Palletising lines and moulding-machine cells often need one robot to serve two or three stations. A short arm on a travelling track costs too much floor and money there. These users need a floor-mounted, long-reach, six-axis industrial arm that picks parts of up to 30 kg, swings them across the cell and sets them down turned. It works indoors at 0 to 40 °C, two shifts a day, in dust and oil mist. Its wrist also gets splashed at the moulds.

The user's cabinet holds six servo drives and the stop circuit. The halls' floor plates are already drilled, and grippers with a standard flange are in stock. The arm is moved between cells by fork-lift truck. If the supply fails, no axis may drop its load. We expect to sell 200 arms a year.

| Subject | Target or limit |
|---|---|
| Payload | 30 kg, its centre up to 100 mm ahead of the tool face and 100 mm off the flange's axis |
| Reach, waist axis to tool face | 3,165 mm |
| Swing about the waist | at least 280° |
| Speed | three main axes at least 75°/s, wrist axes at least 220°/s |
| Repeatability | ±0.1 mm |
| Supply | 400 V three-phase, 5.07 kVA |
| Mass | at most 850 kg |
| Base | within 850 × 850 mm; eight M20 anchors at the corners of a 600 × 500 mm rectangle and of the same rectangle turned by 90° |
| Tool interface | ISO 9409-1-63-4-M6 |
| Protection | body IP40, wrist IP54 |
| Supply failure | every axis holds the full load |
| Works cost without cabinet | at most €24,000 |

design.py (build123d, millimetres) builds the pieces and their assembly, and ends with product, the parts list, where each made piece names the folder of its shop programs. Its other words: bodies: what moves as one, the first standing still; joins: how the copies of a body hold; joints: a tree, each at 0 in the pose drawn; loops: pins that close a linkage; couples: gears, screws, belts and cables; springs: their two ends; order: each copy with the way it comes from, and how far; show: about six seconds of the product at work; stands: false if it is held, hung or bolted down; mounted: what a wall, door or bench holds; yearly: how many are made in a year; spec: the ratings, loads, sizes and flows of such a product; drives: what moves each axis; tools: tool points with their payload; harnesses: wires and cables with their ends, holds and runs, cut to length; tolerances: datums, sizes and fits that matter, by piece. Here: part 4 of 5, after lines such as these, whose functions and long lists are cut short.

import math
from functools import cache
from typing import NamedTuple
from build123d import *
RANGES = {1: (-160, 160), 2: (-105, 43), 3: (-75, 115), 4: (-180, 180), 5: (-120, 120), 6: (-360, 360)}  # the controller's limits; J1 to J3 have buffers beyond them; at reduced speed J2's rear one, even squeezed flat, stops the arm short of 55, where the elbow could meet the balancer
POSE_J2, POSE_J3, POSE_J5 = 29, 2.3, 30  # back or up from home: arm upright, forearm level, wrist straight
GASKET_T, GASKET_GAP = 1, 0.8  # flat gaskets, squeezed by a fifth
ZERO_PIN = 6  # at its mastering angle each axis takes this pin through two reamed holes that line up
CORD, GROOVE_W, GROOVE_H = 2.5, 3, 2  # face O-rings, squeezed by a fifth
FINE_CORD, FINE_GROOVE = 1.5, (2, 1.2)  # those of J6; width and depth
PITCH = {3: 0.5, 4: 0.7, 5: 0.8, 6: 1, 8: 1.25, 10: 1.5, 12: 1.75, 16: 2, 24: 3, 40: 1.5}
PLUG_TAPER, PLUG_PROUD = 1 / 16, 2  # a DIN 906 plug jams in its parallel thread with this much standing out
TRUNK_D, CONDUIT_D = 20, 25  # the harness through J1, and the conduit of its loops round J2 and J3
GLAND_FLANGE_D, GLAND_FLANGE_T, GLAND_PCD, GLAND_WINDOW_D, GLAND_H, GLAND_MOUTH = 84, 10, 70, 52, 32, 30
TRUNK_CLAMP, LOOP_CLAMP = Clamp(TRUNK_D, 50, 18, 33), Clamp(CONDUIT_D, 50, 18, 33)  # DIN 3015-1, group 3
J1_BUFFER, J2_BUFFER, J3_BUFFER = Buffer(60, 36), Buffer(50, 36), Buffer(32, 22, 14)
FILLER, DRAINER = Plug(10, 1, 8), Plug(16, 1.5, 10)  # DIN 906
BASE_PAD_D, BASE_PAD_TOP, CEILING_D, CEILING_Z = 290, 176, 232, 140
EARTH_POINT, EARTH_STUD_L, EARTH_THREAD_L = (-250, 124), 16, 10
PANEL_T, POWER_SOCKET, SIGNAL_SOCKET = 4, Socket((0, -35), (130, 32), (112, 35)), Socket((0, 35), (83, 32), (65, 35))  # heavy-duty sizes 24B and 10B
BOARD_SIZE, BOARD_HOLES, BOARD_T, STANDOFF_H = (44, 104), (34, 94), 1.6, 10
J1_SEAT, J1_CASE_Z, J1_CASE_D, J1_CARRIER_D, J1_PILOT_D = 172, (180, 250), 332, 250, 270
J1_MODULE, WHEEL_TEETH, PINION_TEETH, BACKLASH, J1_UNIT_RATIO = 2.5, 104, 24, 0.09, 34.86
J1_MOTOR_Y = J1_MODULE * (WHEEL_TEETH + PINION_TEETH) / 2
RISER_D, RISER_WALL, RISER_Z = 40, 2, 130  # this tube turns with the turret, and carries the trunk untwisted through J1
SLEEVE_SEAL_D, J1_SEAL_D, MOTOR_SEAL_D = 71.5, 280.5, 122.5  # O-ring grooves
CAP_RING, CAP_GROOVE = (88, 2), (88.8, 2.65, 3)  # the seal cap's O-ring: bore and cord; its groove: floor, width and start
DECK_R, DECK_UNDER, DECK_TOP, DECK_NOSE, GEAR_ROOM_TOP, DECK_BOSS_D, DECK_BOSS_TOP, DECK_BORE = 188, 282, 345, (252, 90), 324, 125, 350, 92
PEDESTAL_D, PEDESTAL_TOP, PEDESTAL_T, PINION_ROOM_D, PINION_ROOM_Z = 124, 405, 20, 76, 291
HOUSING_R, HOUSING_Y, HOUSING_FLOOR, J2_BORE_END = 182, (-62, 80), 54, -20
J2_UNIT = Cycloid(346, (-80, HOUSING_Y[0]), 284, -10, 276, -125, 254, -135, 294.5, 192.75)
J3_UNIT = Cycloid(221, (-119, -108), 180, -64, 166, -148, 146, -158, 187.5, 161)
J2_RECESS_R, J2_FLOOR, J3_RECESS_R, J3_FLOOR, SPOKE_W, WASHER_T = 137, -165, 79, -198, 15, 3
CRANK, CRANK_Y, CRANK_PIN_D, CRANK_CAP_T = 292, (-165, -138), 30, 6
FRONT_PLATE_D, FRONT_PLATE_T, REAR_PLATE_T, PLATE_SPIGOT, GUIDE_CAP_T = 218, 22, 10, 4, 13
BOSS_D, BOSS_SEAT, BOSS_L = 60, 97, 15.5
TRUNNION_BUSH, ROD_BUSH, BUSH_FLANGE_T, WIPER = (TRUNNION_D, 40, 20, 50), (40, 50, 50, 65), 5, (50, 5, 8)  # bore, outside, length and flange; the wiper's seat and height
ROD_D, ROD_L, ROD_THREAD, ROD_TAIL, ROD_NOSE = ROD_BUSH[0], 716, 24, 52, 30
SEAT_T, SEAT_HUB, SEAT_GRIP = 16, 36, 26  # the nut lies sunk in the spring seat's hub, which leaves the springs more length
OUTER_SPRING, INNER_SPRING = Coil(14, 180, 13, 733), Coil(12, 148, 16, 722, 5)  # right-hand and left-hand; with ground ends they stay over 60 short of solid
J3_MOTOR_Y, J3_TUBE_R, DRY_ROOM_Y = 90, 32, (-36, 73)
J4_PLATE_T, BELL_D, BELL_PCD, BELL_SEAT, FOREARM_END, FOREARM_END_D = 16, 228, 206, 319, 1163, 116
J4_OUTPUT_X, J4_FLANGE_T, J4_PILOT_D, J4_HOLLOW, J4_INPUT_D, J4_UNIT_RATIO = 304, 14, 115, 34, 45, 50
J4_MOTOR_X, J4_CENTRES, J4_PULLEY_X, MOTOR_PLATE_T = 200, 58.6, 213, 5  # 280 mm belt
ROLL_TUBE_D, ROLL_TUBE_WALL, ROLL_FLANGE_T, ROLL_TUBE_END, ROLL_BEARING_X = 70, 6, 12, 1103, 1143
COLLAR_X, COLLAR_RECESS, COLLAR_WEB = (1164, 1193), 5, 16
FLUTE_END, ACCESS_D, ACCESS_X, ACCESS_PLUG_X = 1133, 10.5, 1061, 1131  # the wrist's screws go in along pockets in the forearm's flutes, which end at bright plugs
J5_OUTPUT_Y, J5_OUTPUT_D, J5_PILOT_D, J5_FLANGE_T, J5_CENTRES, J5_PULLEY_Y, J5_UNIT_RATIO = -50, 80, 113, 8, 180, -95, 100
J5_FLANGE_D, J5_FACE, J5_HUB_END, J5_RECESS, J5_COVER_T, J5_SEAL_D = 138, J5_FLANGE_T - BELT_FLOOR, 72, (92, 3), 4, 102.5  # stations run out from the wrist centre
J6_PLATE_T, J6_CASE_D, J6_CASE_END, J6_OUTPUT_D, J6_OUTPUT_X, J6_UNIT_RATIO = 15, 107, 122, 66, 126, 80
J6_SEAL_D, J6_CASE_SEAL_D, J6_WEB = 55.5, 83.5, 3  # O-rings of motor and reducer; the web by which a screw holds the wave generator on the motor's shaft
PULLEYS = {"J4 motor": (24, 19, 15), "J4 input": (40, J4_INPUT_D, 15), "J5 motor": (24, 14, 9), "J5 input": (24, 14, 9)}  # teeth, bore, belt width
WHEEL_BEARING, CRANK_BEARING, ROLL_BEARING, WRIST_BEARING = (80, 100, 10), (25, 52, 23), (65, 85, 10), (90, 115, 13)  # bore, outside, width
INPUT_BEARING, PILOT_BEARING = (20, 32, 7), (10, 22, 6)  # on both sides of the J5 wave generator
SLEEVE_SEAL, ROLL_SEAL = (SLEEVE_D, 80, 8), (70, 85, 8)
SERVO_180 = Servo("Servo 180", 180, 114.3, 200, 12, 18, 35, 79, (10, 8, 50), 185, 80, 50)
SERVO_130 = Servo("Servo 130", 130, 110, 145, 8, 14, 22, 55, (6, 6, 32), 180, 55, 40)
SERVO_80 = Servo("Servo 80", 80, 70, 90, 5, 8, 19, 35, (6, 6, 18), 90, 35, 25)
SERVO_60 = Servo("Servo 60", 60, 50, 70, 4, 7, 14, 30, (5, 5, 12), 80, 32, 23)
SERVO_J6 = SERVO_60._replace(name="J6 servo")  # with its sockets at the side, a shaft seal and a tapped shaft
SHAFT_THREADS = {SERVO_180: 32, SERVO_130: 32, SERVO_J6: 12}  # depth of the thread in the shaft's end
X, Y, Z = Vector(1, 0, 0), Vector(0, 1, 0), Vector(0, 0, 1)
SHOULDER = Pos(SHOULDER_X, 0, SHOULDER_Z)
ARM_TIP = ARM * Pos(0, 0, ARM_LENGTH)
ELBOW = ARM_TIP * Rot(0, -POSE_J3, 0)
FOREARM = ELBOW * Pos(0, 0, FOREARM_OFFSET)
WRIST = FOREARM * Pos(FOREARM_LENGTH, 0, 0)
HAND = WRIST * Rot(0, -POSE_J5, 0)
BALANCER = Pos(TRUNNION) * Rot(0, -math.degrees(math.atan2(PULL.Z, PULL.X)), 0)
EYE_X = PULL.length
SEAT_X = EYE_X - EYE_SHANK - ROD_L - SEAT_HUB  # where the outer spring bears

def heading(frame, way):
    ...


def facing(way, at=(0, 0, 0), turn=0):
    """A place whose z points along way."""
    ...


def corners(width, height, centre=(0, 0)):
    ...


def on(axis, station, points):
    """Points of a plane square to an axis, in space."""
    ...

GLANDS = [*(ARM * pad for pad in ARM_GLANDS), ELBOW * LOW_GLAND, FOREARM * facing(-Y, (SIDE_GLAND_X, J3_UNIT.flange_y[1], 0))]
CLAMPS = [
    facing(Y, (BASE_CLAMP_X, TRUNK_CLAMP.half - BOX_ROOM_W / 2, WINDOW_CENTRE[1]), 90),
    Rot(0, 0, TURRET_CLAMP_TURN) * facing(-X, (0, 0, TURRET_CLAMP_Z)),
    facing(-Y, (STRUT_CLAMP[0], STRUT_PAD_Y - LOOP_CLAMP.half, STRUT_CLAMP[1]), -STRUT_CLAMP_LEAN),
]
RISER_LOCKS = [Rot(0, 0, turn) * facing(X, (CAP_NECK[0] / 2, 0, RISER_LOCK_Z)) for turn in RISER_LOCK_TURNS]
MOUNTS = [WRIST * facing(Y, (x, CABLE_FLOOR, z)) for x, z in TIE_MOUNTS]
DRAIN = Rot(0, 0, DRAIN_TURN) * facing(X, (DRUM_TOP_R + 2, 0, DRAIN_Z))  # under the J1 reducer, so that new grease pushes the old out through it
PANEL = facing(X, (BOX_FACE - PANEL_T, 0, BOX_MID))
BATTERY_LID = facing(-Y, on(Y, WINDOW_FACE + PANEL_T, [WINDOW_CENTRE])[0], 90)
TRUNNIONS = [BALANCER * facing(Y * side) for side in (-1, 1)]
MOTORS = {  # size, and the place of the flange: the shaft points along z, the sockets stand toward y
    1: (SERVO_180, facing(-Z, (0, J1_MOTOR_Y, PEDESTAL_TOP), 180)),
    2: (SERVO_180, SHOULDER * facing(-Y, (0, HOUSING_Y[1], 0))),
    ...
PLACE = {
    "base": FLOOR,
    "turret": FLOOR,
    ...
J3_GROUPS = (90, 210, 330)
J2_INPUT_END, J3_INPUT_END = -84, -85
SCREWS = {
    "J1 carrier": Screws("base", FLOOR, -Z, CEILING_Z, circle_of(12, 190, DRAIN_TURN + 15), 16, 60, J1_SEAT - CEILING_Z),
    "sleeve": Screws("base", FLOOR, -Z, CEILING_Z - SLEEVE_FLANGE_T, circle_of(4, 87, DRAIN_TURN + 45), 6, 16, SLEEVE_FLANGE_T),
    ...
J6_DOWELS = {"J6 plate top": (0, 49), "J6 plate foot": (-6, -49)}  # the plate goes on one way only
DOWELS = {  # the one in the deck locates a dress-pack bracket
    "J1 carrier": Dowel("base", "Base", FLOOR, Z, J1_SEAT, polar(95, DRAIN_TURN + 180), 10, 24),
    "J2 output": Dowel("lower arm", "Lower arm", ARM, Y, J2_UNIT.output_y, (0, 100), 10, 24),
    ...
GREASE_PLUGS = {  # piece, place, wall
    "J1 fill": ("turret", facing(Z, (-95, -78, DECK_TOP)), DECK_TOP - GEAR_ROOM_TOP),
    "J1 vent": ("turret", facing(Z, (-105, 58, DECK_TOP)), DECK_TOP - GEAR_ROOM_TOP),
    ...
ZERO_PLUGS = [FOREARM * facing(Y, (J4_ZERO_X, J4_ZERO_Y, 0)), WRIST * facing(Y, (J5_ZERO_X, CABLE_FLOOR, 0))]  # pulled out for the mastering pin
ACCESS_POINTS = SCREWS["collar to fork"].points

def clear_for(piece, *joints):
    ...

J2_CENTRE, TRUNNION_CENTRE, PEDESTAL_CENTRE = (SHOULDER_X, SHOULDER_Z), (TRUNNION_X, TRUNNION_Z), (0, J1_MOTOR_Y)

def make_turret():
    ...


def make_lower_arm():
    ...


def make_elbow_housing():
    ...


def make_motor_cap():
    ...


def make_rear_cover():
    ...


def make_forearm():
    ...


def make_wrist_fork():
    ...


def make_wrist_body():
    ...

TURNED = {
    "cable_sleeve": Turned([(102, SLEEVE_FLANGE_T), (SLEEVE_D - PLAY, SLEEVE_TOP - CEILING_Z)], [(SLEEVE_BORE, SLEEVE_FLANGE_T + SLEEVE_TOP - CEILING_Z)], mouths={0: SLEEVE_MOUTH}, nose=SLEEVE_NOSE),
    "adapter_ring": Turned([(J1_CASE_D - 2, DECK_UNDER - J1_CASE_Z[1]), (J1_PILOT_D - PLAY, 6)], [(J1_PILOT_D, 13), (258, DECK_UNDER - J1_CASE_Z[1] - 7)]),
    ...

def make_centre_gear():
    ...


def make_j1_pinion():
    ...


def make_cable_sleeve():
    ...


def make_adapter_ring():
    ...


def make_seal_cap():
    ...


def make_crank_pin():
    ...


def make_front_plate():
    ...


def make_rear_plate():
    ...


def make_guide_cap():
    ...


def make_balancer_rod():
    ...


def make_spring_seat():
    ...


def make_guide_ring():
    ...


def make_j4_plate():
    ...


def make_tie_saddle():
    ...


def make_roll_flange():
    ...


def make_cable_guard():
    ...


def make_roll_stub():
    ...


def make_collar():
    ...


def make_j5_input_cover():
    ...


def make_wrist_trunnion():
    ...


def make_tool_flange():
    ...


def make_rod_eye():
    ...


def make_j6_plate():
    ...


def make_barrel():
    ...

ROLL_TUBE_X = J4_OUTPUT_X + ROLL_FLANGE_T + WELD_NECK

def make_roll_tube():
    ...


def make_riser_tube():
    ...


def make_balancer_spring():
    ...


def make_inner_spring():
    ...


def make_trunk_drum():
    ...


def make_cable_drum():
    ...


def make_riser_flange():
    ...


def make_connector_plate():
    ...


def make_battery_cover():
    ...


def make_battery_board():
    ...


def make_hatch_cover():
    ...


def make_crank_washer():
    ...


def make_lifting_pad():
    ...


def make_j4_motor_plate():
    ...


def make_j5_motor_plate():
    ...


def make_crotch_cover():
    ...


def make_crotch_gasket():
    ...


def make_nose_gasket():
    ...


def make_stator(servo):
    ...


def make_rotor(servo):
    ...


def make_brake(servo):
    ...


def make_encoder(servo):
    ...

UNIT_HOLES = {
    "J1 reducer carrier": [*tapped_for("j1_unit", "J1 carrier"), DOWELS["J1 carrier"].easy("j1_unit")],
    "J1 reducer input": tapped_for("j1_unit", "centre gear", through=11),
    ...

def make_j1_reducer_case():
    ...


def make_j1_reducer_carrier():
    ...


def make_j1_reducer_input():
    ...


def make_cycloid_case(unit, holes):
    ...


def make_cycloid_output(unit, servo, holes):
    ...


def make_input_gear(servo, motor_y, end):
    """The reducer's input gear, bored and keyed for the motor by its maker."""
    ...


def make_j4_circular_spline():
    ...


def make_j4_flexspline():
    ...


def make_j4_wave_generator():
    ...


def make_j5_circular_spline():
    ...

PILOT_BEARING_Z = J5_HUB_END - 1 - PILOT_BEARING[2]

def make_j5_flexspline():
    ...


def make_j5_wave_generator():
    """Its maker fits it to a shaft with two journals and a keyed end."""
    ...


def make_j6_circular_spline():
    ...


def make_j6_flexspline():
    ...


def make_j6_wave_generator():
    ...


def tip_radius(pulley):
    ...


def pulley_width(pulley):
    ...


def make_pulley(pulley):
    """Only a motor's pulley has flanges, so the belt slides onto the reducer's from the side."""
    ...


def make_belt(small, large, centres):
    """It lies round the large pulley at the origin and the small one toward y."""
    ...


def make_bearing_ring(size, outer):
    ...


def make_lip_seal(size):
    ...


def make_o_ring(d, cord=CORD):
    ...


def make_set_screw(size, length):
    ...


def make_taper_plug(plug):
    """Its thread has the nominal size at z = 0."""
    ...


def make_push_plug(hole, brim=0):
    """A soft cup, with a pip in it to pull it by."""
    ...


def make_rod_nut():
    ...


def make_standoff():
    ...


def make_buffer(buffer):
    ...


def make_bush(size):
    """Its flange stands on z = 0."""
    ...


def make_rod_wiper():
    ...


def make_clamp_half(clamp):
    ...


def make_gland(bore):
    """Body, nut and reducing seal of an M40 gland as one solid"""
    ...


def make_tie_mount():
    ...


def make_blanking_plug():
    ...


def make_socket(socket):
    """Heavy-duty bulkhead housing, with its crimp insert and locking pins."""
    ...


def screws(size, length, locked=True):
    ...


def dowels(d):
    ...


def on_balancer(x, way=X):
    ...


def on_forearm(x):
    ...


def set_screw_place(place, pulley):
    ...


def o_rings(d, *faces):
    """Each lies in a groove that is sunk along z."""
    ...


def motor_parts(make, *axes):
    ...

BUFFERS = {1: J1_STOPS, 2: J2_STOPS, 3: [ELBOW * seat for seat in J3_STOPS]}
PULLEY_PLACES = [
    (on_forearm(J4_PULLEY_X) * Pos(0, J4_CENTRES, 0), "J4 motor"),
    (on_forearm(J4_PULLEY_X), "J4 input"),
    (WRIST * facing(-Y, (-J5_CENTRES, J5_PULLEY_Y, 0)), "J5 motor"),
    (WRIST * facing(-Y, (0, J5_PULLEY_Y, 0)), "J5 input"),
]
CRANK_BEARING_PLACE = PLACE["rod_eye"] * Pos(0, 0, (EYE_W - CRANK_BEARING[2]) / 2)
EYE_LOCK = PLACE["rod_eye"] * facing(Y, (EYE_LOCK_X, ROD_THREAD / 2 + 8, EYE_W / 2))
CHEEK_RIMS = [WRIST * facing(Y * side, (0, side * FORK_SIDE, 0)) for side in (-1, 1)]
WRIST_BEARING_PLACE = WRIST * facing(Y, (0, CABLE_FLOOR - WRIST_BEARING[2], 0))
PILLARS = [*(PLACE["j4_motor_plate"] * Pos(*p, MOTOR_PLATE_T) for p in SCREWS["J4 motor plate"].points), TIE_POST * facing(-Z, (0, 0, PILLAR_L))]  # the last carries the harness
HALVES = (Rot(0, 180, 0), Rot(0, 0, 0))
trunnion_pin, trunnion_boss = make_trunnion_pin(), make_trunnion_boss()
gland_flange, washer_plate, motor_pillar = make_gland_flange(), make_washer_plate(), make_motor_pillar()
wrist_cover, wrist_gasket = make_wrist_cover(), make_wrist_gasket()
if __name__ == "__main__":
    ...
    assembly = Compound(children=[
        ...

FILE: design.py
        PLACE["connector_plate"] * make_connector_plate(),  # Connector plate-1
        PANEL * Pos(*POWER_SOCKET.centre) * make_socket(POWER_SOCKET),  # Power socket-1
        PANEL * Pos(*SIGNAL_SOCKET.centre) * make_socket(SIGNAL_SOCKET),  # Signal socket-1
        PLACE["battery_cover"] * make_battery_cover(),  # Battery cover-1
        *[BATTERY_LID * Pos(*p) * make_standoff() for p in corners(*BOARD_HOLES)],  # Standoff
        PLACE["battery_board"] * make_battery_board(),  # Battery board-1
        *[place * make_buffer(J1_BUFFER) for place in BUFFERS[1]],  # J1 stop buffer
        *[place * make_buffer(J2_BUFFER) for place in BUFFERS[2]],  # J2 stop buffer
        *[place * make_buffer(J3_BUFFER) for place in BUFFERS[3]],  # J3 stop buffer
        *[place * half * make_clamp_half(TRUNK_CLAMP) for place in CLAMPS[:2] for half in HALVES],  # Trunk clamp half
        *[CLAMPS[2] * half * make_clamp_half(LOOP_CLAMP) for half in HALVES],  # Loop clamp half
        PLACE["cable_sleeve"] * make_cable_sleeve(),  # Cable sleeve-1
        PLACE["j1_unit"] * make_j1_reducer_carrier(),  # J1 reducer carrier-1
        PLACE["j1_unit"] * make_j1_reducer_case(),  # J1 reducer case-1
        PLACE["j1_unit"] * make_j1_reducer_input(),  # J1 reducer input-1
        PLACE["adapter_ring"] * make_adapter_ring(),  # Adapter ring-1
        PLACE["centre_gear"] * make_centre_gear(),  # Centre gear-1
        Pos(0, 0, GEAR_ROOM_TOP) * make_bearing_ring(WHEEL_BEARING, False),  # Gear bearing inner ring-1
        Pos(0, 0, GEAR_ROOM_TOP) * make_bearing_ring(WHEEL_BEARING, True),  # Gear bearing outer ring-1
        PLACE["j1_pinion"] * make_j1_pinion(),  # J1 pinion-1
        PLACE["turret"] * make_turret(),  # Turret-1
        PLACE["seal_cap"] * make_seal_cap(),  # Seal cap-1
        Pos(0, 0, RISER_Z) * make_riser_tube(),  # Riser tube-1
        PLACE["riser_flange"] * make_riser_flange(),  # Riser flange-1
        PLACE["trunk_drum"] * make_trunk_drum(),  # Trunk drum-1
        *[place * make_set_screw(6, 8) for place in RISER_LOCKS],  # Riser set screw, thread lock
        PLACE["seal_cap"] * Pos(0, 0, 1) * make_lip_seal(SLEEVE_SEAL),  # Sleeve lip seal-1
        PLACE["seal_cap"] * Pos(0, 0, CAP_GROOVE[2] + CAP_GROOVE[1] / 2) * make_o_ring(sum(CAP_RING), CAP_RING[1]),  # O-ring 88-1
        *motor_parts(make_stator, 1, 2),  # Servo 180 stator
        *motor_parts(make_rotor, 1, 2),  # Servo 180 rotor
        *motor_parts(make_brake, 1, 2),  # Servo 180 brake
        *motor_parts(make_encoder, 1, 2),  # Servo 180 encoder
        PLACE["j2_case"] * make_cycloid_case(J2_UNIT, clear_for("j2_case", "J2 case")),  # J2 reducer case-1
        PLACE["j2_output"] * make_cycloid_output(J2_UNIT, SERVO_180, UNIT_HOLES["J2 reducer output"]),  # J2 reducer output-1
        PLACE["j2_case"] * make_input_gear(SERVO_180, HOUSING_Y[1], J2_INPUT_END),  # J2 reducer input-1
        PLACE["lower_arm"] * make_lower_arm(),  # Lower arm-1
        PLACE["hatch_cover"] * make_hatch_cover(),  # Hatch cover-1
        *[place * gland_flange for place in GLANDS],  # Gland flange
        *[place * Pos(0, 0, GLAND_FLANGE_T) * make_gland(CONDUIT_D) for place in GLANDS],  # Conduit gland
        GLANDS[3] * Pos(0, 0, GLAND_FLANGE_T) * make_blanking_plug(),  # Blanking plug-1
        *[ARM_TIP * facing(-Y, (0, J3_FLOOR, 0), group) * washer_plate for group in J3_GROUPS],  # Washer plate
        PLACE["crank_pin"] * make_crank_pin(),  # Crank pin-1
        CRANK_BEARING_PLACE * make_bearing_ring(CRANK_BEARING, False),  # Crank bearing inner ring-1
        CRANK_BEARING_PLACE * make_bearing_ring(CRANK_BEARING, True),  # Crank bearing outer ring-1
        CRANK_BEARING_PLACE * Pos(0, 0, CRANK_BEARING[2]) * make_crank_washer(),  # Crank washer-1
        PLACE["barrel"] * make_barrel(),  # Barrel-1
        PLACE["lifting_pad"] * make_lifting_pad(),  # Lifting pad-1
        *[side * Pos(0, 0, BOSS_SEAT) * trunnion_boss for side in TRUNNIONS],  # Trunnion boss
        *[side * Pos(0, 0, BOSS_SEAT + BOSS_L) * make_bush(TRUNNION_BUSH) for side in TRUNNIONS],  # Trunnion bush
        *[side * TRUNNIONS[0].inverse() * PLACE["trunnion_pin"] * trunnion_pin for side in TRUNNIONS],  # Trunnion pin
        PLACE["front_plate"] * make_front_plate(),  # Front plate-1
        PLACE["rear_plate"] * make_rear_plate(),  # Rear plate-1
        PLACE["guide_cap"] * make_bush(ROD_BUSH),  # Rod bush-1
        PLACE["guide_cap"] * Pos(0, 0, GUIDE_CAP_T - WIPER[1]) * make_rod_wiper(),  # Rod wiper seal-1
        PLACE["guide_cap"] * make_guide_cap(),  # Guide cap-1
        on_balancer(SEAT_X + SEAT_HUB - ROD_TAIL) * make_balancer_rod(),  # Balancer rod-1
        on_balancer(SEAT_X - SEAT_T) * make_spring_seat(),  # Spring seat-1
        on_balancer(SEAT_X - TURNED["spring_seat"].outside[1][1]) * make_guide_ring(),  # Guide ring-1
        on_balancer(SEAT_X + SEAT_HUB - SEAT_GRIP, -X) * make_rod_nut(),  # Rod nut, thread lock-1
        on_balancer(SEAT_X) * make_balancer_spring(),  # Balancer spring-1
        on_balancer(SEAT_X + INNER_SPRING.step) * make_inner_spring(),  # Inner spring-1
        PLACE["rod_eye"] * make_rod_eye(),  # Rod eye-1
        EYE_LOCK * make_set_screw(8, 8),  # Eye set screw, thread lock-1
        PLACE["j3_case"] * make_cycloid_case(J3_UNIT, clear_for("j3_case", "J3 case")),  # J3 reducer case-1
        PLACE["j3_output"] * make_cycloid_output(J3_UNIT, SERVO_130, UNIT_HOLES["J3 reducer output"]),  # J3 reducer output-1
        PLACE["j3_case"] * make_input_gear(SERVO_130, J3_MOTOR_Y, J3_INPUT_END),  # J3 reducer input-1
        PLACE["elbow_housing"] * make_elbow_housing(),  # Elbow housing-1
        *motor_parts(make_stator, 3),  # Servo 130 stator
        *motor_parts(make_rotor, 3),  # Servo 130 rotor
        *motor_parts(make_brake, 3),  # Servo 130 brake
        *motor_parts(make_encoder, 3),  # Servo 130 encoder
        PLACE["motor_cap"] * make_motor_cap(),  # Motor cap-1
        PLACE["rear_cover"] * make_rear_cover(),  # Rear cover-1
        PLACE["j4_plate"] * make_j4_plate(),  # J4 plate-1
        PLACE["j4_unit"] * make_j4_circular_spline(),  # J4 circular spline-1
        PLACE["j4_unit"] * make_j4_flexspline(),  # J4 flexspline-1
        PLACE["j4_unit"] * make_j4_wave_generator(),  # J4 wave generator-1
        *[place * motor_pillar for place in PILLARS],  # Motor pillar
        PLACE["j4_motor_plate"] * make_j4_motor_plate(),  # J4 motor plate-1
        PLACE["tie_saddle"] * make_tie_saddle(),  # Tie saddle-1
        *motor_parts(make_stator, 4),  # Servo 80 stator
        *motor_parts(make_rotor, 4),  # Servo 80 rotor
        *motor_parts(make_brake, 4),  # Servo 80 brake
        *motor_parts(make_encoder, 4),  # Servo 80 encoder
        PULLEY_PLACES[0][0] * make_pulley("J4 motor"),  # J4 motor pulley-1
        PULLEY_PLACES[1][0] * make_pulley("J4 input"),  # J4 input pulley-1
        on_forearm(J4_PULLEY_X + pulley_width("J4 input") / 2) * make_belt("J4 motor", "J4 input", J4_CENTRES),  # J4 belt-1
        PLACE["roll_flange"] * make_roll_flange(),  # Roll flange-1
        PLACE["cable_guard"] * make_cable_guard(),  # Cable guard-1
        on_forearm(ROLL_TUBE_X) * make_roll_tube(),  # Roll tube-1
        PLACE["roll_stub"] * make_roll_stub(),  # Roll stub-1
        PLACE["forearm"] * make_forearm(),  # Forearm-1
        *[FOREARM * facing(-X, at) * make_push_plug(ACCESS_D) for at in on(X, ACCESS_PLUG_X, ACCESS_POINTS)],  # Access plug
        *[place * make_push_plug(ZERO_PIN, 2) for place in ZERO_PLUGS],  # Mastering plug
        on_forearm(ROLL_BEARING_X) * make_bearing_ring(ROLL_BEARING, False),  # Roll bearing inner ring-1
        on_forearm(ROLL_BEARING_X) * make_bearing_ring(ROLL_BEARING, True),  # Roll bearing outer ring-1
        on_forearm(FOREARM_END - ROLL_SEAL[2]) * make_lip_seal(ROLL_SEAL),  # Roll lip seal-1
        PLACE["collar"] * make_collar(),  # Collar-1
        PLACE["wrist_fork"] * make_wrist_fork(),  # Wrist fork-1
        PLACE["crotch_cover"] * make_crotch_cover(),  # Crotch cover-1
        PLACE["crotch_cover"] * Pos(0, 0, -GASKET_GAP) * make_crotch_gasket(),  # Crotch gasket-1
        *[rim * Pos(0, 0, GASKET_GAP) * wrist_cover for rim in CHEEK_RIMS],  # Wrist cover
        *[rim * wrist_gasket for rim in CHEEK_RIMS],  # Wrist gasket
        PLACE["j5_case"] * make_j5_circular_spline(),  # J5 circular spline-1
        PLACE["j5_output"] * make_j5_flexspline(),  # J5 flexspline-1
        PLACE["j5_case"] * make_j5_wave_generator(),  # J5 wave generator-1
        PLACE["j5_case"] * Pos(0, 0, PILOT_BEARING_Z) * make_bearing_ring(PILOT_BEARING, False),  # Pilot bearing inner ring-1
        PLACE["j5_case"] * Pos(0, 0, PILOT_BEARING_Z) * make_bearing_ring(PILOT_BEARING, True),  # Pilot bearing outer ring-1
        PLACE["j5_case"] * Pos(0, 0, J5_FACE) * make_bearing_ring(INPUT_BEARING, False),  # Input bearing inner ring-1
        PLACE["j5_case"] * Pos(0, 0, J5_FACE) * make_bearing_ring(INPUT_BEARING, True),  # Input bearing outer ring-1
        PLACE["j5_input_cover"] * make_j5_input_cover(),  # J5 input cover-1
        PLACE["j5_motor_plate"] * make_j5_motor_plate(),  # J5 motor plate-1
        *motor_parts(make_stator, 5),  # Servo 60 stator
        *motor_parts(make_rotor, 5),  # Servo 60 rotor
        *motor_parts(make_brake, 5),  # Servo 60 brake
        *motor_parts(make_encoder, 5),  # Servo 60 encoder
        PULLEY_PLACES[2][0] * make_pulley("J5 motor"),  # J5 motor pulley-1
        PULLEY_PLACES[3][0] * make_pulley("J5 input"),  # J5 input pulley-1
        PULLEY_PLACES[3][0] * Pos(0, 0, pulley_width("J5 input") / 2) * Rot(0, 0, 90) * make_belt("J5 motor", "J5 input", J5_CENTRES),  # J5 belt-1
        *[set_screw_place(place, pulley) * make_set_screw(4, 6) for place, pulley in PULLEY_PLACES],  # Pulley set screw, thread lock
        PLACE["wrist_body"] * make_wrist_body(),  # Wrist body-1
        PLACE["wrist_trunnion"] * make_wrist_trunnion(),  # Wrist trunnion-1
        PLACE["cable_drum"] * make_cable_drum(),  # Cable drum-1
        WRIST_BEARING_PLACE * make_bearing_ring(WRIST_BEARING, False),  # Wrist bearing inner ring-1
        WRIST_BEARING_PLACE * make_bearing_ring(WRIST_BEARING, True),  # Wrist bearing outer ring-1
        *[place * make_tie_mount() for place in MOUNTS],  # Tie mount
        *motor_parts(make_stator, 6),  # J6 servo stator
        *motor_parts(make_rotor, 6),  # J6 servo rotor
        *motor_parts(make_brake, 6),  # J6 servo brake
        *motor_parts(make_encoder, 6),  # J6 servo encoder
        PLACE["j6_plate"] * make_j6_plate(),  # J6 plate-1
        PLACE["j6_plate"] * Pos(0, 0, -GASKET_GAP) * make_nose_gasket(),  # Nose gasket-1
        PLACE["j6_plate"] * Pos(0, 0, FINE_GROOVE[1] / 2) * make_o_ring(J6_SEAL_D, FINE_CORD),  # O-ring 54-1
        PLACE["j6_plate"] * Pos(0, 0, J6_PLATE_T - FINE_GROOVE[1] / 2) * make_o_ring(J6_CASE_SEAL_D, FINE_CORD),  # O-ring 82-1
        PLACE["j6_unit"] * make_j6_circular_spline(),  # J6 circular spline-1
        PLACE["j6_unit"] * make_j6_flexspline(),  # J6 flexspline-1
        PLACE["j6_unit"] * make_j6_wave_generator(),  # J6 wave generator-1
        PLACE["tool_flange"] * make_tool_flange(),  # Tool flange-1
        *[place * make_taper_plug(FILLER) for _, place, _ in GREASE_PLUGS.values()],  # Grease plug, thread sealant
        DRAIN * make_taper_plug(DRAINER),  # Drain plug, thread sealant-1
        *o_rings(SLEEVE_SEAL_D, Pos(0, 0, CEILING_Z), PLACE["j2_output"] * Pos(0, 0, J2_UNIT.output_y), PLACE["j3_output"] * Pos(0, 0, J3_UNIT.output_y)),  # O-ring 69
        *o_rings(MOTOR_SEAL_D, Pos(0, 0, J1_SEAT), *(MOTORS[k][1] for k in (1, 2, 3))),  # O-ring 120
        *o_rings(J1_SEAL_D, facing(-Z, (0, 0, J1_CASE_Z[1])), Pos(0, 0, DECK_UNDER)),  # O-ring 278
        *o_rings(J2_UNIT.seal_d, SHOULDER * facing(-Y, (0, J2_UNIT.flange_y[1], 0))),  # O-ring 292
        *o_rings(J3_UNIT.seal_d, ELBOW * facing(-Y, (0, J3_UNIT.flange_y[1], 0))),  # O-ring 185
        *o_rings(J5_SEAL_D, WRIST * facing(Y, (0, -J5_FACE, 0))),  # O-ring 100
        *dowels(6),  # Dowel 6
        *dowels(8),  # Dowel 8
        *dowels(10),  # Dowel 10
        *screws(3, 6, locked=False),  # Screw M3x6
        *screws(4, 12),  # Screw M4x12, thread lock
        *screws(4, 16),  # Screw M4x16, thread lock
        *screws(5, 12, locked=False),  # Screw M5x12
        *screws(5, 12),  # Screw M5x12, thread lock
        *screws(5, 16),  # Screw M5x16, thread lock
        *screws(5, 20),  # Screw M5x20, thread lock
        *screws(5, 25),  # Screw M5x25, thread lock
        *screws(5, 30),  # Screw M5x30, thread lock
        *screws(6, 10),  # Screw M6x10, thread lock
        *screws(6, 16),  # Screw M6x16, thread lock
        *screws(6, 20),  # Screw M6x20, thread lock
        *screws(6, 35),  # Screw M6x35, thread lock
        *screws(6, 45),  # Screw M6x45, thread lock
        *screws(8, 12),  # Screw M8x12, thread lock
        *screws(8, 20),  # Screw M8x20, thread lock
        *screws(8, 30),  # Screw M8x30, thread lock
        *screws(8, 50),  # Screw M8x50, thread lock
        *screws(8, 140),  # Screw M8x140, thread lock
        *screws(12, 35),  # Screw M12x35, thread lock
        *screws(12, 50),  # Screw M12x50, thread lock
        *screws(12, 65),  # Screw M12x65, thread lock
        *screws(12, 110),  # Screw M12x110, thread lock
        *screws(16, 60),  # Screw M16x60, thread lock
    ])


# ---- The product
RED, BLACK, GREY, DARK = "#f5211f paint", "black paint", "dark grey paint", "blackened steel"
A356 = "aluminium A356"  # the foundry delivers it heat-treated to T6
IRON, S235, S355, C45, CRMO, POM, AL = "ductile iron", "mild steel S235", "structural steel S355", "steel C45", "alloy steel 42CrMo4", "acetal (POM)", "aluminium 6061-T6"
FLAKE = "#dfe1e3 paint"  # no paint but a silver zinc-flake coat
CASE_STEEL = "case-hardening steel 16MnCr5"
PULLEY_SCREW, EYE_SCREW, RISER_SCREW = "Pulley set screw, thread lock", "Eye set screw, thread lock", "Riser set screw, thread lock"
GREASE_PLUG, DRAIN_PLUG = "Grease plug, thread sealant", "Drain plug, thread sealant"
MADE = {
    "Base": (IRON, BLACK), "Floor cover": (S235, BLACK), "Connector plate": (S235, "zinc steel"), "Battery board": ("FR4", "green plastic"), "Battery cover": (S235, BLACK),
    "Cable sleeve": (C45, DARK), "Adapter ring": (S355, DARK), "Centre gear": (CRMO, "steel"), "J1 pinion": (CASE_STEEL, "steel"),
    "Turret": (IRON, RED), "Seal cap": (C45, DARK), "Riser tube": (S235, DARK), "Riser flange": (S235, DARK), "Trunk drum": ("PA12", "white plastic"),
    "Lower arm": (IRON, RED), "Hatch cover": (S235, RED), "Gland flange": (C45, DARK), "Washer plate": (S355, "zinc steel"), "Crank pin": (CRMO, DARK), "Crank washer": (S355, DARK),
    "Barrel": (S355, BLACK), "Lifting pad": (S355, BLACK), "Trunnion boss": (S355, BLACK), "Trunnion pin": (CRMO, DARK),
    "Front plate": (S355, BLACK), "Rear plate": (S355, BLACK), "Guide cap": (C45, DARK), "Balancer rod": (C45, "chrome"),
    "Spring seat": (C45, DARK), "Guide ring": (POM, "white plastic"), "Balancer spring": ("spring steel", DARK), "Inner spring": ("spring steel", DARK), "Rod eye": (C45, "zinc steel"),
    "Elbow housing": (A356, RED), "Motor cap": (A356, BLACK), "Rear cover": (A356, GREY), "J4 plate": (AL, RED), "Motor pillar": (C45, DARK), "J4 motor plate": (S235, "zinc steel"),
    "Tie saddle": (POM, "white plastic"), "Roll flange": (S355, DARK), "Cable guard": (POM, "white plastic"), "Roll tube": (S355, DARK), "Roll stub": (S355, DARK), "Forearm": (A356, RED), "Collar": (C45, DARK),
    "Wrist fork": (A356, RED), "Crotch cover": (S235, RED), "Wrist cover": (A356, GREY), "J5 motor plate": (S235, "zinc steel"),
    "Crotch gasket": ("rubber NBR", "black rubber"), "Wrist gasket": ("rubber NBR", "black rubber"), "Nose gasket": ("rubber NBR", "black rubber"), "J5 input cover": (AL, "aluminium"),
    "Wrist body": (A356, RED), "Wrist trunnion": (C45, DARK), "Cable drum": ("PA12", "white plastic"), "J6 plate": (C45, DARK), "Tool flange": (CRMO, DARK),
}

def bought(name, finish, material, grams, threads=()):
    return {"bought": name, "finish": finish, "material": material, "grams": grams, **({"threads": list(threads)} if threads else {})}


def thread(d, start, end, male=False, fine=0):
    return {"male": male, "d": d, "pitch": fine or PITCH[d], "from": list(start), "to": list(end)}


def taper_plug(plug, grams):
    return bought(f"taper screw plug DIN 906, M{plug.d} x {plug.pitch}", FLAKE, "steel", grams, [thread(plug.d, Z * PLUG_PROUD, Z * (PLUG_PROUD - plug.length), True, plug.pitch)])


def reducer(name, parts):
    return {part: bought(name, finish, "steel", grams, [thread(h.d, h.at, h.at + h.way * h.depth) for h in UNIT_HOLES.get(part, []) if h.kind == "tap"]) for part, (finish, grams) in parts.items()}


def servo_pieces(servo, rating, grams):
    name = f"AC servo motor, {servo.square} mm flange, {rating}, 17-bit multi-turn absolute encoder"
    tip = [thread(servo.screw, Z * servo.shaft_l, Z * (servo.shaft_l - SHAFT_THREADS[servo]))] if servo in SHAFT_THREADS else []
    return {f"{servo.name} {part}": bought(name, "steel" if part == "rotor" else BLACK, "steel", mass, tip * (part == "rotor")) for part, mass in zip(("stator", "rotor", "brake", "encoder"), grams)}


def bearing_pieces(role, name, grams):
    return {f"{role} bearing {ring} ring": bought(name, "steel", "steel", round(grams * share)) for ring, share in (("inner", 0.4), ("outer", 0.6))}


def pulley_piece(pulley, grams):
    teeth, bore, belt = PULLEYS[pulley]
    middle = Z * pulley_width(pulley) / 2
    return bought(f"timing pulley HTD 5M, {teeth} teeth, {belt} mm belt, bore {bore} with keyway", "aluminium", "aluminium", grams, [thread(4, middle + Y * tip_radius(pulley), middle + Y * bore / 2)])


def screw_piece(screws):
    return f"Screw M{screws.size}x{screws.length}" + ", thread lock" * screws.locked


BOUGHT = {
    **servo_pieces(SERVO_180, "400 V, 3 kW, 19.1 N m, 3000 rpm at most, 24 V brake 35 N m, shaft seal", (12500, 5800, 4000, 700)),
    **servo_pieces(SERVO_130, "400 V, 2.5 kW, 9.55 N m, 3000 rpm at most, 24 V brake 16 N m, shaft seal", (6700, 2900, 1800, 400)),
    **servo_pieces(SERVO_80, "400 V, 750 W, 2.39 N m, 5000 rpm at most, 24 V brake 3.2 N m", (1750, 750, 650, 150)),
    **servo_pieces(SERVO_60, "400 V, 400 W, 1.27 N m, 6000 rpm at most, 24 V brake 1.5 N m", (900, 350, 370, 80)),
    **servo_pieces(SERVO_J6, "400 V, 400 W, 1.27 N m, 6000 rpm at most, 24 V brake 1.5 N m, shaft seal, side sockets", (900, 350, 370, 80)),
    **reducer("hollow cycloidal reducer RV-200C, 34.86:1, with main bearings", {"J1 reducer carrier": ("steel", 33000), "J1 reducer case": ("steel", 19000), "J1 reducer input": ("steel", 2600)}),
    **reducer("cycloidal reducer RV-500N, 192.75:1, with main bearings", {"J2 reducer case": (DARK, 14500), "J2 reducer output": ("steel", 41000), "J2 reducer input": ("steel", 1700)}),
    **reducer("cycloidal reducer RV-125N, 161:1, with main bearings", {"J3 reducer case": (RED, 4600), "J3 reducer output": ("steel", 9300), "J3 reducer input": ("steel", 900)}),
    **reducer("hollow strain wave reducer SHG-32-50, with crossed-roller bearing", {"J4 circular spline": ("steel", 1700), "J4 flexspline": ("steel", 1200), "J4 wave generator": ("steel", 700)}),
    **reducer("strain wave reducer CSD-32-100, with crossed-roller bearing", {"J5 circular spline": ("steel", 1300), "J5 flexspline": ("steel", 750), "J5 wave generator": ("steel", 350)}),
    **reducer("strain wave reducer CSG-25-80, with crossed-roller bearing", {"J6 circular spline": ("chrome", 850), "J6 flexspline": ("steel", 440), "J6 wave generator": ("steel", 210)}),
    **bearing_pieces("Gear", "ball bearing 6816, 80 x 100 x 10", 150),
    **bearing_pieces("Crank", "sealed spherical roller bearing BS2-2205-2RS, 25 x 52 x 23", 230),
    **bearing_pieces("Roll", "sealed ball bearing 6813-2RS, 65 x 85 x 10", 130),
    **bearing_pieces("Wrist", "sealed ball bearing 6818-2RS, 90 x 115 x 13", 280),
    **bearing_pieces("Input", "sealed ball bearing 6804-2RS, 20 x 32 x 7", 18),
    **bearing_pieces("Pilot", "ball bearing 6900, 10 x 22 x 6", 10),
    "J4 motor pulley": pulley_piece("J4 motor", 50),
    "J4 input pulley": pulley_piece("J4 input", 90),
    "J5 motor pulley": pulley_piece("J5 motor", 40),
    "J5 input pulley": pulley_piece("J5 input", 35),
    "J4 belt": bought("toothed belt HTD 280-5M-15", "black rubber", "rubber CR", 16),
    "J5 belt": bought("toothed belt HTD 480-5M-9", "black rubber", "rubber CR", 17),
    "Sleeve lip seal": bought("radial shaft seal 65 x 80 x 8 NBR", "black rubber", "rubber NBR", 22),
    "Roll lip seal": bought("radial shaft seal 70 x 85 x 8 NBR", "black rubber", "rubber NBR", 24),
    **{f"O-ring {d - CORD:g}": {"bought": f"ORING {d - CORD:g}x{CORD}", "material": "rubber NBR"} for d in (SLEEVE_SEAL_D, MOTOR_SEAL_D, J1_SEAL_D, J2_UNIT.seal_d, J3_UNIT.seal_d, J5_SEAL_D)},
    **{f"O-ring {d - FINE_CORD:g}": {"bought": f"ORING {d - FINE_CORD:g}x{FINE_CORD}", "material": "rubber NBR"} for d in (J6_SEAL_D, J6_CASE_SEAL_D)},
    "O-ring 88": {"bought": "ORING {}x{}".format(*CAP_RING), "material": "rubber NBR"},
    **{f"J{axis} stop buffer": bought(f"polyurethane stop buffer {size.d} x {size.h} with M8 stud", "#a8601c plastic", "TPU", grams, [thread(8, Vector(), Z * -size.stud, True)])
       for axis, size, grams in ((1, J1_BUFFER, 165), (2, J2_BUFFER, 115), (3, J3_BUFFER, 35))},
    **{name: bought("self-lubricating flanged bush, bronze with graphite plugs, {} x {} x {}".format(*size), "bronze", "phosphor bronze", grams) for name, size, grams in (("Trunnion bush", TRUNNION_BUSH, 115), ("Rod bush", ROD_BUSH, 335))},
    "Rod wiper seal": bought("metal-cased rod wiper seal {} x {} x {}/{} NBR".format(ROD_D, *WIPER), "black rubber", "rubber NBR", 10),
    **{f"Dowel {dowel.d}": {"bought": f"ISO2338 {dowel.d}x{dowel.length}"} for dowel in DOWELS.values()},
    "Trunk clamp half": bought(f"half of a DIN 3015 cable clamp, group 3, {TRUNK_D} mm", "black plastic", "PP", 14),
    "Loop clamp half": bought(f"half of a DIN 3015 cable clamp, group 3, {CONDUIT_D} mm", "black plastic", "PP", 13),
    "Conduit gland": bought("nickel-plated conduit gland, thread 40 x 1.5", "chrome", "brass", 170, [thread(40, Vector(), Z * -GLAND_FLANGE_T, True)]),
    **{name: bought(f"push-in sealing plug for a {d} mm hole", "#dfe1e3 plastic", "TPE", 1) for name, d in (("Access plug", ACCESS_D), ("Mastering plug", ZERO_PIN))},
    "Earth stud": bought("earthing stud with serrated face, male and female thread", "brass", "brass", 11, [thread(5, Vector(), Z * EARTH_THREAD_L, True), thread(5, Z * -EARTH_STUD_L, Z * -2)]),
    "Tie mount": bought("screw-on cable tie mount", "black plastic", "PA6", 2),
    "Blanking plug": bought("sealing plug for a cable gland", "black plastic", "PA6", 10),
    "Power socket": bought("heavy-duty modular bulkhead socket 24B, 500 V: three crimp modules of 3 x 40 A and 4 x 10 A, three of 6 x 16 A, earthed frame", "grey paint", "aluminium", 380),
    "Signal socket": bought("heavy-duty bulkhead socket 10B, 42 gold crimp contacts, EMC, coded", "grey paint", "aluminium", 190),
    "Standoff": {"bought": f"STANDOFF M3x{STANDOFF_H}"},
    "Rod nut, thread lock": {"bought": f"ISO4032 M{ROD_THREAD}"},
    GREASE_PLUG: taper_plug(FILLER, 4),
    DRAIN_PLUG: taper_plug(DRAINER, 13),
    PULLEY_SCREW: {"bought": "ISO4026 M4x6"},
    EYE_SCREW: {"bought": "ISO4026 M8x8"},
    RISER_SCREW: {"bought": "ISO4026 M6x8"},
    **{screw_piece(s): {"bought": f"ISO4762 M{s.size}x{s.length}", "finish": FLAKE} for s in SCREWS.values()},
}


def one(*names):
    return [f"{name}-1" for name in names]


def copies(name, *numbers):
    return [f"{name}-{k}" for k in numbers]


def screw_names(joint):
    piece, first = screw_piece(SCREWS[joint]), 1
    for name, other in SCREWS.items():
        if name == joint:
            return copies(piece, *range(first, first + len(other.points)))
        first += len(other.points) * (screw_piece(other) == piece)


def dowel_name(joint):
    alike = [name for name, dowel in DOWELS.items() if dowel.d == DOWELS[joint].d]
    return f"Dowel {DOWELS[joint].d}-{alike.index(joint) + 1}"


def motor(axis, *parts):
    return [f"{MOTORS[axis][0].name} {part}-{2 if axis == 2 else 1}" for part in parts or ("stator", "brake", "encoder")]


def rotor(axis):
    return motor(axis, "rotor")


def rings(role):
    return one(f"{role} bearing inner ring", f"{role} bearing outer ring")


def wave_unit(axis):
    return one(f"J{axis} circular spline", f"J{axis} flexspline", f"J{axis} wave generator")


GLAND_COPIES = copies("Conduit gland", 1, 2, 3, 4)
ACCESS_PLUGS = copies("Access plug", *range(1, len(ACCESS_POINTS) + 1))
BODIES = {
    "base": one("Base", "Earth stud", "Floor cover", "Connector plate", "Power socket", "Signal socket", "Battery cover", "Battery board", "Cable sleeve", "J1 reducer carrier", "O-ring 69", "O-ring 120")
    + copies("Standoff", 1, 2, 3, 4) + copies("J1 stop buffer", 1, 2) + copies("Trunk clamp half", 1, 2) + one(DRAIN_PLUG),
    "turret": one("Turret", "J1 reducer case", "Adapter ring", "Gear bearing outer ring", "Seal cap", "Sleeve lip seal", "O-ring 88", "J2 reducer case", "O-ring 292") + motor(1) + motor(2)
    + one("Riser tube", "Riser flange", "Trunk drum") + copies(RISER_SCREW, 1, 2)
    + copies("Motor pillar", 5) + copies("J2 stop buffer", 1, 2) + copies("Trunk clamp half", 3, 4) + copies("Loop clamp half", 1, 2) + copies("Trunnion pin", 1, 2) + copies(GREASE_PLUG, 1, 2, 3, 4, 7) + copies("O-ring 120", 2, 3) + copies("O-ring 278", 1, 2),
    "J1 gear": one("J1 reducer input", "Centre gear", "Gear bearing inner ring"),
    "J1 rotor": rotor(1) + one("J1 pinion"),
    "J2 rotor": rotor(2) + one("J2 reducer input"),
    "lower arm": one("Lower arm", "J2 reducer output", "J3 reducer output", "Hatch cover", "Crank pin", "Crank washer", "Crank bearing inner ring")
    + copies("Earth stud", 2) + copies("Gland flange", 1, 2) + GLAND_COPIES[:2] + copies("Washer plate", 1, 2, 3) + copies("O-ring 69", 2, 3),
    "barrel": one("Barrel", "Lifting pad", "Front plate", "Rear plate", "Rod bush", "Guide cap", "Rod wiper seal", "Balancer spring", "Inner spring") + copies("Trunnion boss", 1, 2) + copies("Trunnion bush", 1, 2),
    "rod": one("Balancer rod", "Spring seat", "Guide ring", "Rod nut, thread lock", "Rod eye", EYE_SCREW, "Crank bearing outer ring"),
    "elbow": one("Elbow housing", "J3 reducer case", "Motor cap", "Rear cover", "Blanking plug", "J4 plate", "J4 circular spline", "J4 motor plate", "Tie saddle", "J4 belt", "Forearm", "Mastering plug", "Roll bearing outer ring", "Roll lip seal", "O-ring 185")
    + motor(3) + motor(4) + copies("Motor pillar", 1, 2, 3, 4) + copies("Gland flange", 3, 4) + GLAND_COPIES[2:] + copies("J3 stop buffer", 1, 2) + copies(GREASE_PLUG, 5, 6) + ACCESS_PLUGS + copies("O-ring 120", 4),
    "J3 rotor": rotor(3) + one("J3 reducer input"),
    "J4 rotor": rotor(4) + one("J4 motor pulley", PULLEY_SCREW),
    "J4 input": one("J4 wave generator", "J4 input pulley") + copies(PULLEY_SCREW, 2),
    "fork": one("Wrist fork", "J4 flexspline", "Roll flange", "Cable guard", "Roll tube", "Roll stub", "Roll bearing inner ring", "Collar", "Crotch cover", "Crotch gasket", "J5 circular spline", "J5 motor plate", "J5 belt", "Wrist bearing outer ring")
    + one("J5 input cover", "Input bearing outer ring", "O-ring 100") + copies("Mastering plug", 2) + motor(5) + copies("Wrist cover", 1, 2) + copies("Wrist gasket", 1, 2) + copies("Tie mount", 1, 2),
    "J5 rotor": rotor(5) + one("J5 motor pulley") + copies(PULLEY_SCREW, 3),
    "J5 input": one("J5 wave generator", "J5 input pulley", "Input bearing inner ring", "Pilot bearing inner ring") + copies(PULLEY_SCREW, 4),
    "wrist body": one("Wrist body", "J5 flexspline", "Wrist trunnion", "Wrist bearing inner ring", "Pilot bearing outer ring", "Nose gasket", "J6 plate", "J6 circular spline", "O-ring 54", "O-ring 82", "Cable drum") + motor(6),
    "J6 rotor": rotor(6) + one("J6 wave generator"),
    "flange": one("Tool flange", "J6 flexspline"),
}
for joint_name, joint_screws in SCREWS.items():
    BODIES[joint_screws.body] += screw_names(joint_name)
for joint_name, joint_dowel in DOWELS.items():
    BODIES[joint_dowel.body].append(dowel_name(joint_name))


def hinge(name, parent, child, place, travel=None, pose=0):
    """A hinge about the z of its place."""
    return {"name": name, "type": "hinge", "on": parent, "moves": child, "at": place.position, "axis": heading(place, Z), **({"range": [end - pose for end in travel]} if travel else {})}


ALONG, OUTWARD, PULLING = heading(FOREARM, X), heading(HAND, X), heading(BALANCER, X)
CRANK_REACH = math.dist(TRUNNION_CENTRE, J2_CENTRE)
ROD_STROKE = 428
JOINTS = [
    hinge("J1", "base", "turret", Pos(0, 0, sum(J1_CASE_Z) / 2), RANGES[1]),
    hinge("J2", "turret", "lower arm", SHOULDER * facing(-Y, (0, J2_UNIT.flange_y[1], 0)), RANGES[2], POSE_J2),
    hinge("J3", "lower arm", "elbow", ELBOW * facing(-Y, (0, J3_UNIT.flange_y[1], 0)), RANGES[3], POSE_J3),
    hinge("J4", "elbow", "fork", PLACE["j4_unit"], RANGES[4]),
    hinge("J5", "fork", "wrist body", PLACE["j5_case"], RANGES[5], POSE_J5),
    hinge("J6", "wrist body", "flange", PLACE["tool_flange"], RANGES[6]),
    hinge("J1 gear", "turret", "J1 gear", PLACE["centre_gear"]),
    hinge("J1 rotor", "turret", "J1 rotor", Pos(0, J1_MOTOR_Y, PEDESTAL_TOP)),
    hinge("J2 rotor", "turret", "J2 rotor", MOTORS[2][1]),
    hinge("J3 rotor", "elbow", "J3 rotor", MOTORS[3][1]),
    hinge("J4 input", "elbow", "J4 input", PLACE["j4_unit"]),
    hinge("J4 rotor", "elbow", "J4 rotor", MOTORS[4][1]),
    hinge("J5 input", "fork", "J5 input", PULLEY_PLACES[3][0]),
    hinge("J5 rotor", "fork", "J5 rotor", MOTORS[5][1]),
    hinge("J6 rotor", "wrist body", "J6 rotor", MOTORS[6][1]),
    # The balancer's two joints only follow J2; their ranges are an envelope
    hinge("balancer swing", "turret", "barrel", TRUNNIONS[0], (-10, 50)),
    {"name": "balancer stroke", "type": "slide", "on": "barrel", "moves": "rod", "at": PLACE["front_plate"].position, "axis": PULLING, "range": [CRANK_REACH - CRANK - EYE_X - 1, CRANK_REACH - CRANK - EYE_X + ROD_STROKE]},
]
COUPLES = [
    {"follows": "J1 gear", "drive": "J1", "ratio": -J1_UNIT_RATIO, "between": one("J1 reducer input", "J1 reducer carrier"), "unit": True},
    {"follows": "J1 rotor", "drive": "J1 gear", "ratio": -WHEEL_TEETH / PINION_TEETH, "between": one("J1 pinion", "Centre gear")},
    {"follows": "J2 rotor", "drive": "J2", "ratio": J2_UNIT.ratio, "between": one("J2 reducer input", "J2 reducer output"), "unit": True},
    {"follows": "J3 rotor", "drive": "J3", "ratio": -J3_UNIT.ratio, "between": one("J3 reducer input", "J3 reducer output"), "unit": True},
    {"follows": "J4 input", "drive": "J4", "ratio": -J4_UNIT_RATIO, "between": one("J4 wave generator", "J4 flexspline"), "unit": True},
    {"follows": "J4 rotor", "drive": "J4 input", "between": one("J4 motor pulley", "J4 input pulley"), "belt": "J4 belt-1"},
    {"follows": "J5 input", "drive": "J5", "ratio": -J5_UNIT_RATIO, "between": one("J5 wave generator", "J5 flexspline"), "unit": True},
    {"follows": "J5 rotor", "drive": "J5 input", "between": one("J5 motor pulley", "J5 input pulley"), "belt": "J5 belt-1"},
    {"follows": "J6 rotor", "drive": "J6", "ratio": -J6_UNIT_RATIO, "between": one("J6 wave generator", "J6 flexspline"), "unit": True},
]
DRIVES = {1: (1960, 4900, 89), 2: (3100, 9300, 85), 3: (1225, 3060, 88), 4: (99, 281, 245), 5: (95, 233, 270), 6: (66, 178, 337)}  # rated and peak N m, degrees a second


def put(names, way, travel):
    return {"put": names, "from": way, "travel": travel}


def looped_on(name):
    return {"put": one(name), "in_place": "wound"}  # endless: a belt is hung loose on its motor's pulley, an O-ring is stretched on


def fasten(*joints, beyond=5):
    return [put(screw_names(joint), heading(SCREWS[joint].frame, SCREWS[joint].out), SCREWS[joint].length + beyond) for joint in joints]


def fasten_from_the_sides(joint, side):
    """Screws that are brought in sideways, each from its own side."""
    lift = heading(SCREWS[joint].frame, SCREWS[joint].out) * (SCREWS[joint].length + 12)
    senses = [1 if place.position.dot(side) > 0.01 else -1 for place in SCREWS[joint].places()]
    return [{"put": [name for name, own in zip(screw_names(joint), senses) if own == sense], "path": [lift, side * sense]} for sense in (-1, 1)]


def fasten_down_the_flutes(joint, lift):
    """A sunk motor's screws are laid into its corner flutes and slid down them."""
    screws = SCREWS[joint]
    return [{"put": [name], "path": [heading(screws.frame, screws.out) * lift, heading(screws.frame, Vector(*at)) * 2]} for name, at in zip(screw_names(joint), screws.points)]


def slide_along_the_flutes(names, start):
    """Each is laid into its pocket in the forearm, and pushed forward until its rear end is at this station."""
    return [{"put": [name], "path": [ALONG * (ACCESS_X + 1 - start), heading(FOREARM, at)]} for name, at in zip(names, on(X, 0, ACCESS_POINTS))]


def group(name, first, *steps):
    return {"group": name, "steps": [{"put": first}, *steps]}


def fit_gland(k):
    out = heading(GLANDS[k - 1], Z)
    return [put(copies("Gland flange", k), out, 20), *fasten(f"gland {k}"), put([GLAND_COPIES[k - 1]], out, 20)]


def fit_buffers(axis):
    return [put(copies(f"J{axis} stop buffer", k + 1), heading(seat, Z), 20) for k, seat in enumerate(BUFFERS[axis])]


def fit_dowel(joint):
    return put([dowel_name(joint)], heading(DOWELS[joint].place(), Z), DOWELS[joint].length)


def fit_plugs(*numbers):
    return [put(copies(GREASE_PLUG, k), heading(list(GREASE_PLUGS.values())[k - 1][1], Z), 15) for k in numbers]


CLAMP_WAYS = [[Y * 170], [heading(CLAMPS[1], Z) * 45, Z * -80, Y * -60], [Y * -30]]  # the first through the battery cover's window


def close_clamp(k, half, joint):
    return [{"put": [half], "path": CLAMP_WAYS[k]}, *fasten(joint)]


def fit_pulley(k, name, way):
    return [put([name], way, 30), put(copies(PULLEY_SCREW, k), heading(PULLEY_PLACES[k - 1][0], Y), 15)]


ORDER = [
    group(
        "J1 reducer", one("J1 reducer carrier", "J1 reducer case", "J1 reducer input"),
        put(one("O-ring 120"), -Z, 10), put(one("O-ring 278"), Z, 100), put(one("Adapter ring"), Z, 100), put(copies("O-ring 278", 2), Z, 60),
        put(one("Centre gear"), Z, 50), *fasten("centre gear"), put(rings("Gear"), Z, 20),
    ),
    group("waist", one("Turret"), put(["@J1 reducer"], -Z, 130), *fasten("J1 case", "deck"), fit_dowel("deck"), *fit_plugs(1, 2, 3, 4, 7), *fit_buffers(2), put(copies("Motor pillar", 5), Y, 20)),
    group("seal cap", one("Seal cap"), put(one("Sleeve lip seal"), -Z, 15), looped_on("O-ring 88")),
    group("riser", one("Riser tube"), put(one("Riser flange"), -Z, 10), put(one("Trunk drum"), -Z, 10), *fasten("trunk drum", beyond=100)),
    group("J1 motor", motor(1) + rotor(1), put(one("J1 pinion"), -Z, 80), *fasten("J1 pinion")),
    group("J2 motor", motor(2) + rotor(2), put(one("J2 reducer input"), -Y, 80), *fasten("J2 input")),
    group("J3 motor", motor(3) + rotor(3), put(one("J3 reducer input"), -Y, 60), *fasten("J3 input")),
    group("J4 motor", motor(4) + rotor(4), put(one("J4 motor plate"), ALONG, 45), *fasten("J4 motor"), put(one("Tie saddle"), -ALONG, 140), *fasten("tie saddle", beyond=140), *fit_pulley(1, "J4 motor pulley-1", ALONG), looped_on("J4 belt")),
    group(
        "J4 drive", one("J4 plate"),
        put(wave_unit(4), -ALONG, 30), *fasten("J4 case"), *fit_pulley(2, "J4 input pulley-1", -ALONG), put(copies("Motor pillar", 1, 2, 3, 4), -ALONG, 20),
        put(["@J4 motor"], -ALONG, 50), *fasten("J4 motor plate"), fit_dowel("bell"),
    ),
    group("roll shaft", one("Roll tube"), put(one("Roll flange"), -ALONG, 20), put(one("Roll stub"), ALONG, 20), put(one("Cable guard"), -ALONG, 20), fit_dowel("J4 output")),
    group("lower arm", one("Lower arm"), fit_dowel("J2 output"), fit_dowel("J3 output")),
    group(
        "elbow", one("Elbow housing"),
        *fit_plugs(5, 6), *fit_buffers(3), *fit_gland(3), *fit_gland(4), put(one("Blanking plug"), -Y, 40),
        put(one("O-ring 185"), -Y, 10), put(one("J3 reducer case", "J3 reducer output"), -Y, 60), *fasten("J3 case"), put(copies("O-ring 69", 3), -Y, 10),
        put(copies("O-ring 120", 4), Y, 90), put(["@J3 motor"], Y, 280), *fasten_down_the_flutes("J3 motor", 130),
        fit_dowel("J4 plate"), {"put": ["@J4 drive"], "path": [ALONG * 30, heading(FOREARM, -Z) * 17, ALONG * 220]}, *fasten("J4 plate"),
    ),
    group("rod", one("Spring seat"), put(one("Guide ring"), PULLING, 30), put(one("Balancer rod"), PULLING, 60), put(one("Rod nut, thread lock"), -PULLING, 30)),
    group("rod guide", one("Front plate"), put(one("Rod bush"), PULLING, 55), put(one("Guide cap"), PULLING, 15), *fasten("guide cap"), put(one("Rod wiper seal"), PULLING, 15)),
    group("rod eye", one("Rod eye"), put(rings("Crank"), Y, 35)),
    group(  # a press closes it against the spring, and a jack screw holds the rod out until the crank pin is in
        "balancer", one("Barrel"),
        put(one("Trunnion boss"), -Y, 20), put(copies("Trunnion boss", 2), Y, 20), put(one("Lifting pad"), heading(BALANCER, Z), 30),
        put(one("Trunnion bush"), -Y, 25), put(copies("Trunnion bush", 2), Y, 25),
        put(["@rod"], PULLING, 700), put(one("Balancer spring", "Inner spring"), PULLING, 780), put(["@rod guide"], PULLING, 200), *fasten("front plate"),
        put(["@rod eye"], PULLING, 40), put(one(EYE_SCREW), heading(EYE_LOCK, Z), 15), put(one("Rear plate"), -PULLING, 15), *fasten("rear plate"),
    ),
    group("J5 motor", motor(5) + rotor(5), put(one("J5 motor plate"), -Y, 40), *fasten("J5 motor"), *fit_pulley(3, "J5 motor pulley-1", -Y), looped_on("J5 belt")),
    group("J5 input shaft", one("J5 wave generator"), put(rings("Pilot"), Y, 15), put(rings("Input"), -Y, 30)),
    group(
        "J5 reducer", one("J5 circular spline", "J5 flexspline"),
        fit_dowel("J5 output"), put(["@J5 input shaft"], -Y, 30), put(one("O-ring 100"), -Y, 30), put(one("J5 input cover"), -Y, 30), *fit_pulley(4, "J5 input pulley-1", -Y),
    ),
    group("wrist trunnion", one("Wrist trunnion"), put(rings("Wrist"), -Y, 30)),
    group("tool flange", one("Tool flange"), fit_dowel("tool flange")),
    group(
        "J6 drive", one("J6 plate"),
        put(one("O-ring 54"), -OUTWARD, 10), put(motor(6) + rotor(6), -OUTWARD, 40), *fasten("J6 motor"), put(one("O-ring 82"), OUTWARD, 30),
        put(one("J6 wave generator"), OUTWARD, 30), *fasten("J6 input"), put(one("J6 circular spline", "J6 flexspline"), OUTWARD, 30), *fasten("J6 case"),
        put(["@tool flange"], OUTWARD, 15), *fasten("tool flange"),
    ),
    group(  # built and run on the bench; it goes on and comes off by the eight screws in the forearm's flutes
        "wrist", one("Wrist fork"),
        fit_dowel("collar to fork"), put(copies("Tie mount", 1, 2), Y, 50), *fasten("tie mounts", beyond=40),
        put(one("Crotch gasket"), ALONG, 230), put(one("Crotch cover"), ALONG, 230), *fasten("crotch cover"),
        put(one("Wrist body"), ALONG, 180), put(["@J5 reducer"], -Y, 60), *fasten("J5 case", "J5 output"),
        put(["@wrist trunnion"], Y, 60), *fasten("wrist trunnion"), put(one("Cable drum"), Y, 50), *fasten("cable drum", beyond=40), put(copies("Mastering plug", 2), Y, 50),
        put(["@J5 motor"], -Y, 170), *fasten("J5 motor plate"), put(one("Wrist gasket"), -Y, 20), put(one("Wrist cover"), -Y, 20), *fasten("belt cover"),
        *map(fit_dowel, J6_DOWELS), put(one("Nose gasket"), OUTWARD, 20), put(["@J6 drive"], OUTWARD, 150), *fasten("J6 plate"),
    ),
    group("connector plate", one("Connector plate"), put(one("Power socket", "Signal socket"), -X, 35), *fasten("sockets")),
    group("battery cover", one("Battery cover"), put(copies("Standoff", 1, 2, 3, 4), Y, 15), put(one("Battery board"), -Y, 30), *fasten("board")),
    {"put": one("Base")},  # on a stand that is open below, until the floor cover is on
    put(one("Earth stud"), Y, 190), *fit_buffers(1), put(one(DRAIN_PLUG), heading(DRAIN, Z), 20), fit_dowel("J1 carrier"),
    put(["@waist"], Z, 120), *fasten("J1 carrier"),
    put(one("O-ring 69"), -Z, 140), put(one("Cable sleeve"), -Z, 370), *fasten("sleeve"),
    put(["@seal cap"], Z, 28), *fasten_from_the_sides("seal cap", Y * 20),
    put(["@riser"], -Z, 520), *(put(copies(RISER_SCREW, k + 1), heading(lock, Z), 15) for k, lock in enumerate(RISER_LOCKS)),
    put(copies("O-ring 120", 2), Z, 20), put(["@J1 motor"], Z, 450), *fasten("J1 motor"),
    put(one("O-ring 292"), -Y, 20), put(one("J2 reducer case", "J2 reducer output"), -Y, 70), *fasten("J2 case"),
    put(copies("O-ring 120", 3), Y, 20), put(["@J2 motor"], Y, 200), *fasten("J2 motor"),
    put(copies("O-ring 69", 2), -Y, 10), put(["@lower arm"], -Y, 130), *fasten("J2 output", "arm pad 1", "arm pad 2"), *fit_gland(1), *fit_gland(2), put(copies("Earth stud", 2), Y, 140),
    put(["@balancer"], -PULLING, 560), put(one("Trunnion pin"), -Y, 55), put(copies("Trunnion pin", 2), Y, 55), *fasten("near trunnion", "far trunnion"),
    put(one("Crank pin"), -Y, 65), *fasten("crank cap"), put(one("Crank washer"), Y, 20), {"put": screw_names("crank end"), "path": [Y * 35, Z * -120, Y * -220]},
    put(["@elbow"], Y, 100), put(copies("Washer plate", 1, 2, 3), -Y, 100), *fasten("J3 output"),
    put(["@roll shaft"], ALONG, 30), *fasten("J4 output", beyond=853), put(one("Forearm"), ALONG, 883), *fasten("bell"), put(one("Mastering plug"), Y, 15),
    put(rings("Roll"), ALONG, 40), put(one("Roll lip seal"), ALONG, 25), fit_dowel("collar to shaft"), put(one("Collar"), ALONG, 20), *fasten("collar to shaft"),
    put(["@wrist"], ALONG, 20), *slide_along_the_flutes(screw_names("collar to fork"), COLLAR_X[0]), *slide_along_the_flutes(ACCESS_PLUGS, ACCESS_PLUG_X - 1),
    *({"put": [half], "path": way} for way, half in zip(CLAMP_WAYS, (*copies("Trunk clamp half", 1, 3), "Loop clamp half-1"))),
    put(["@connector plate"], -X, 40), *fasten("panel"), *fasten("earth", "arm earth", beyond=150),
    *close_clamp(0, "Trunk clamp half-2", "base clamp"), *close_clamp(1, "Trunk clamp half-4", "turret clamp"), *close_clamp(2, "Loop clamp half-2", "strut clamp"),
    put(copies("Wrist gasket", 2), Y, 20), put(copies("Wrist cover", 2), Y, 20), *fasten("cable cover"),
    put(one("Motor cap"), Y, 230), *fasten("motor cap"), put(one("Rear cover"), -ALONG, 20), *fasten("rear cover"),
    put(one("Hatch cover"), Y, 20), *fasten("hatch"), put(["@battery cover"], Y, 45), *fasten("battery cover"), put(one("Floor cover"), -Z, 20), *fasten("floor cover"),
]
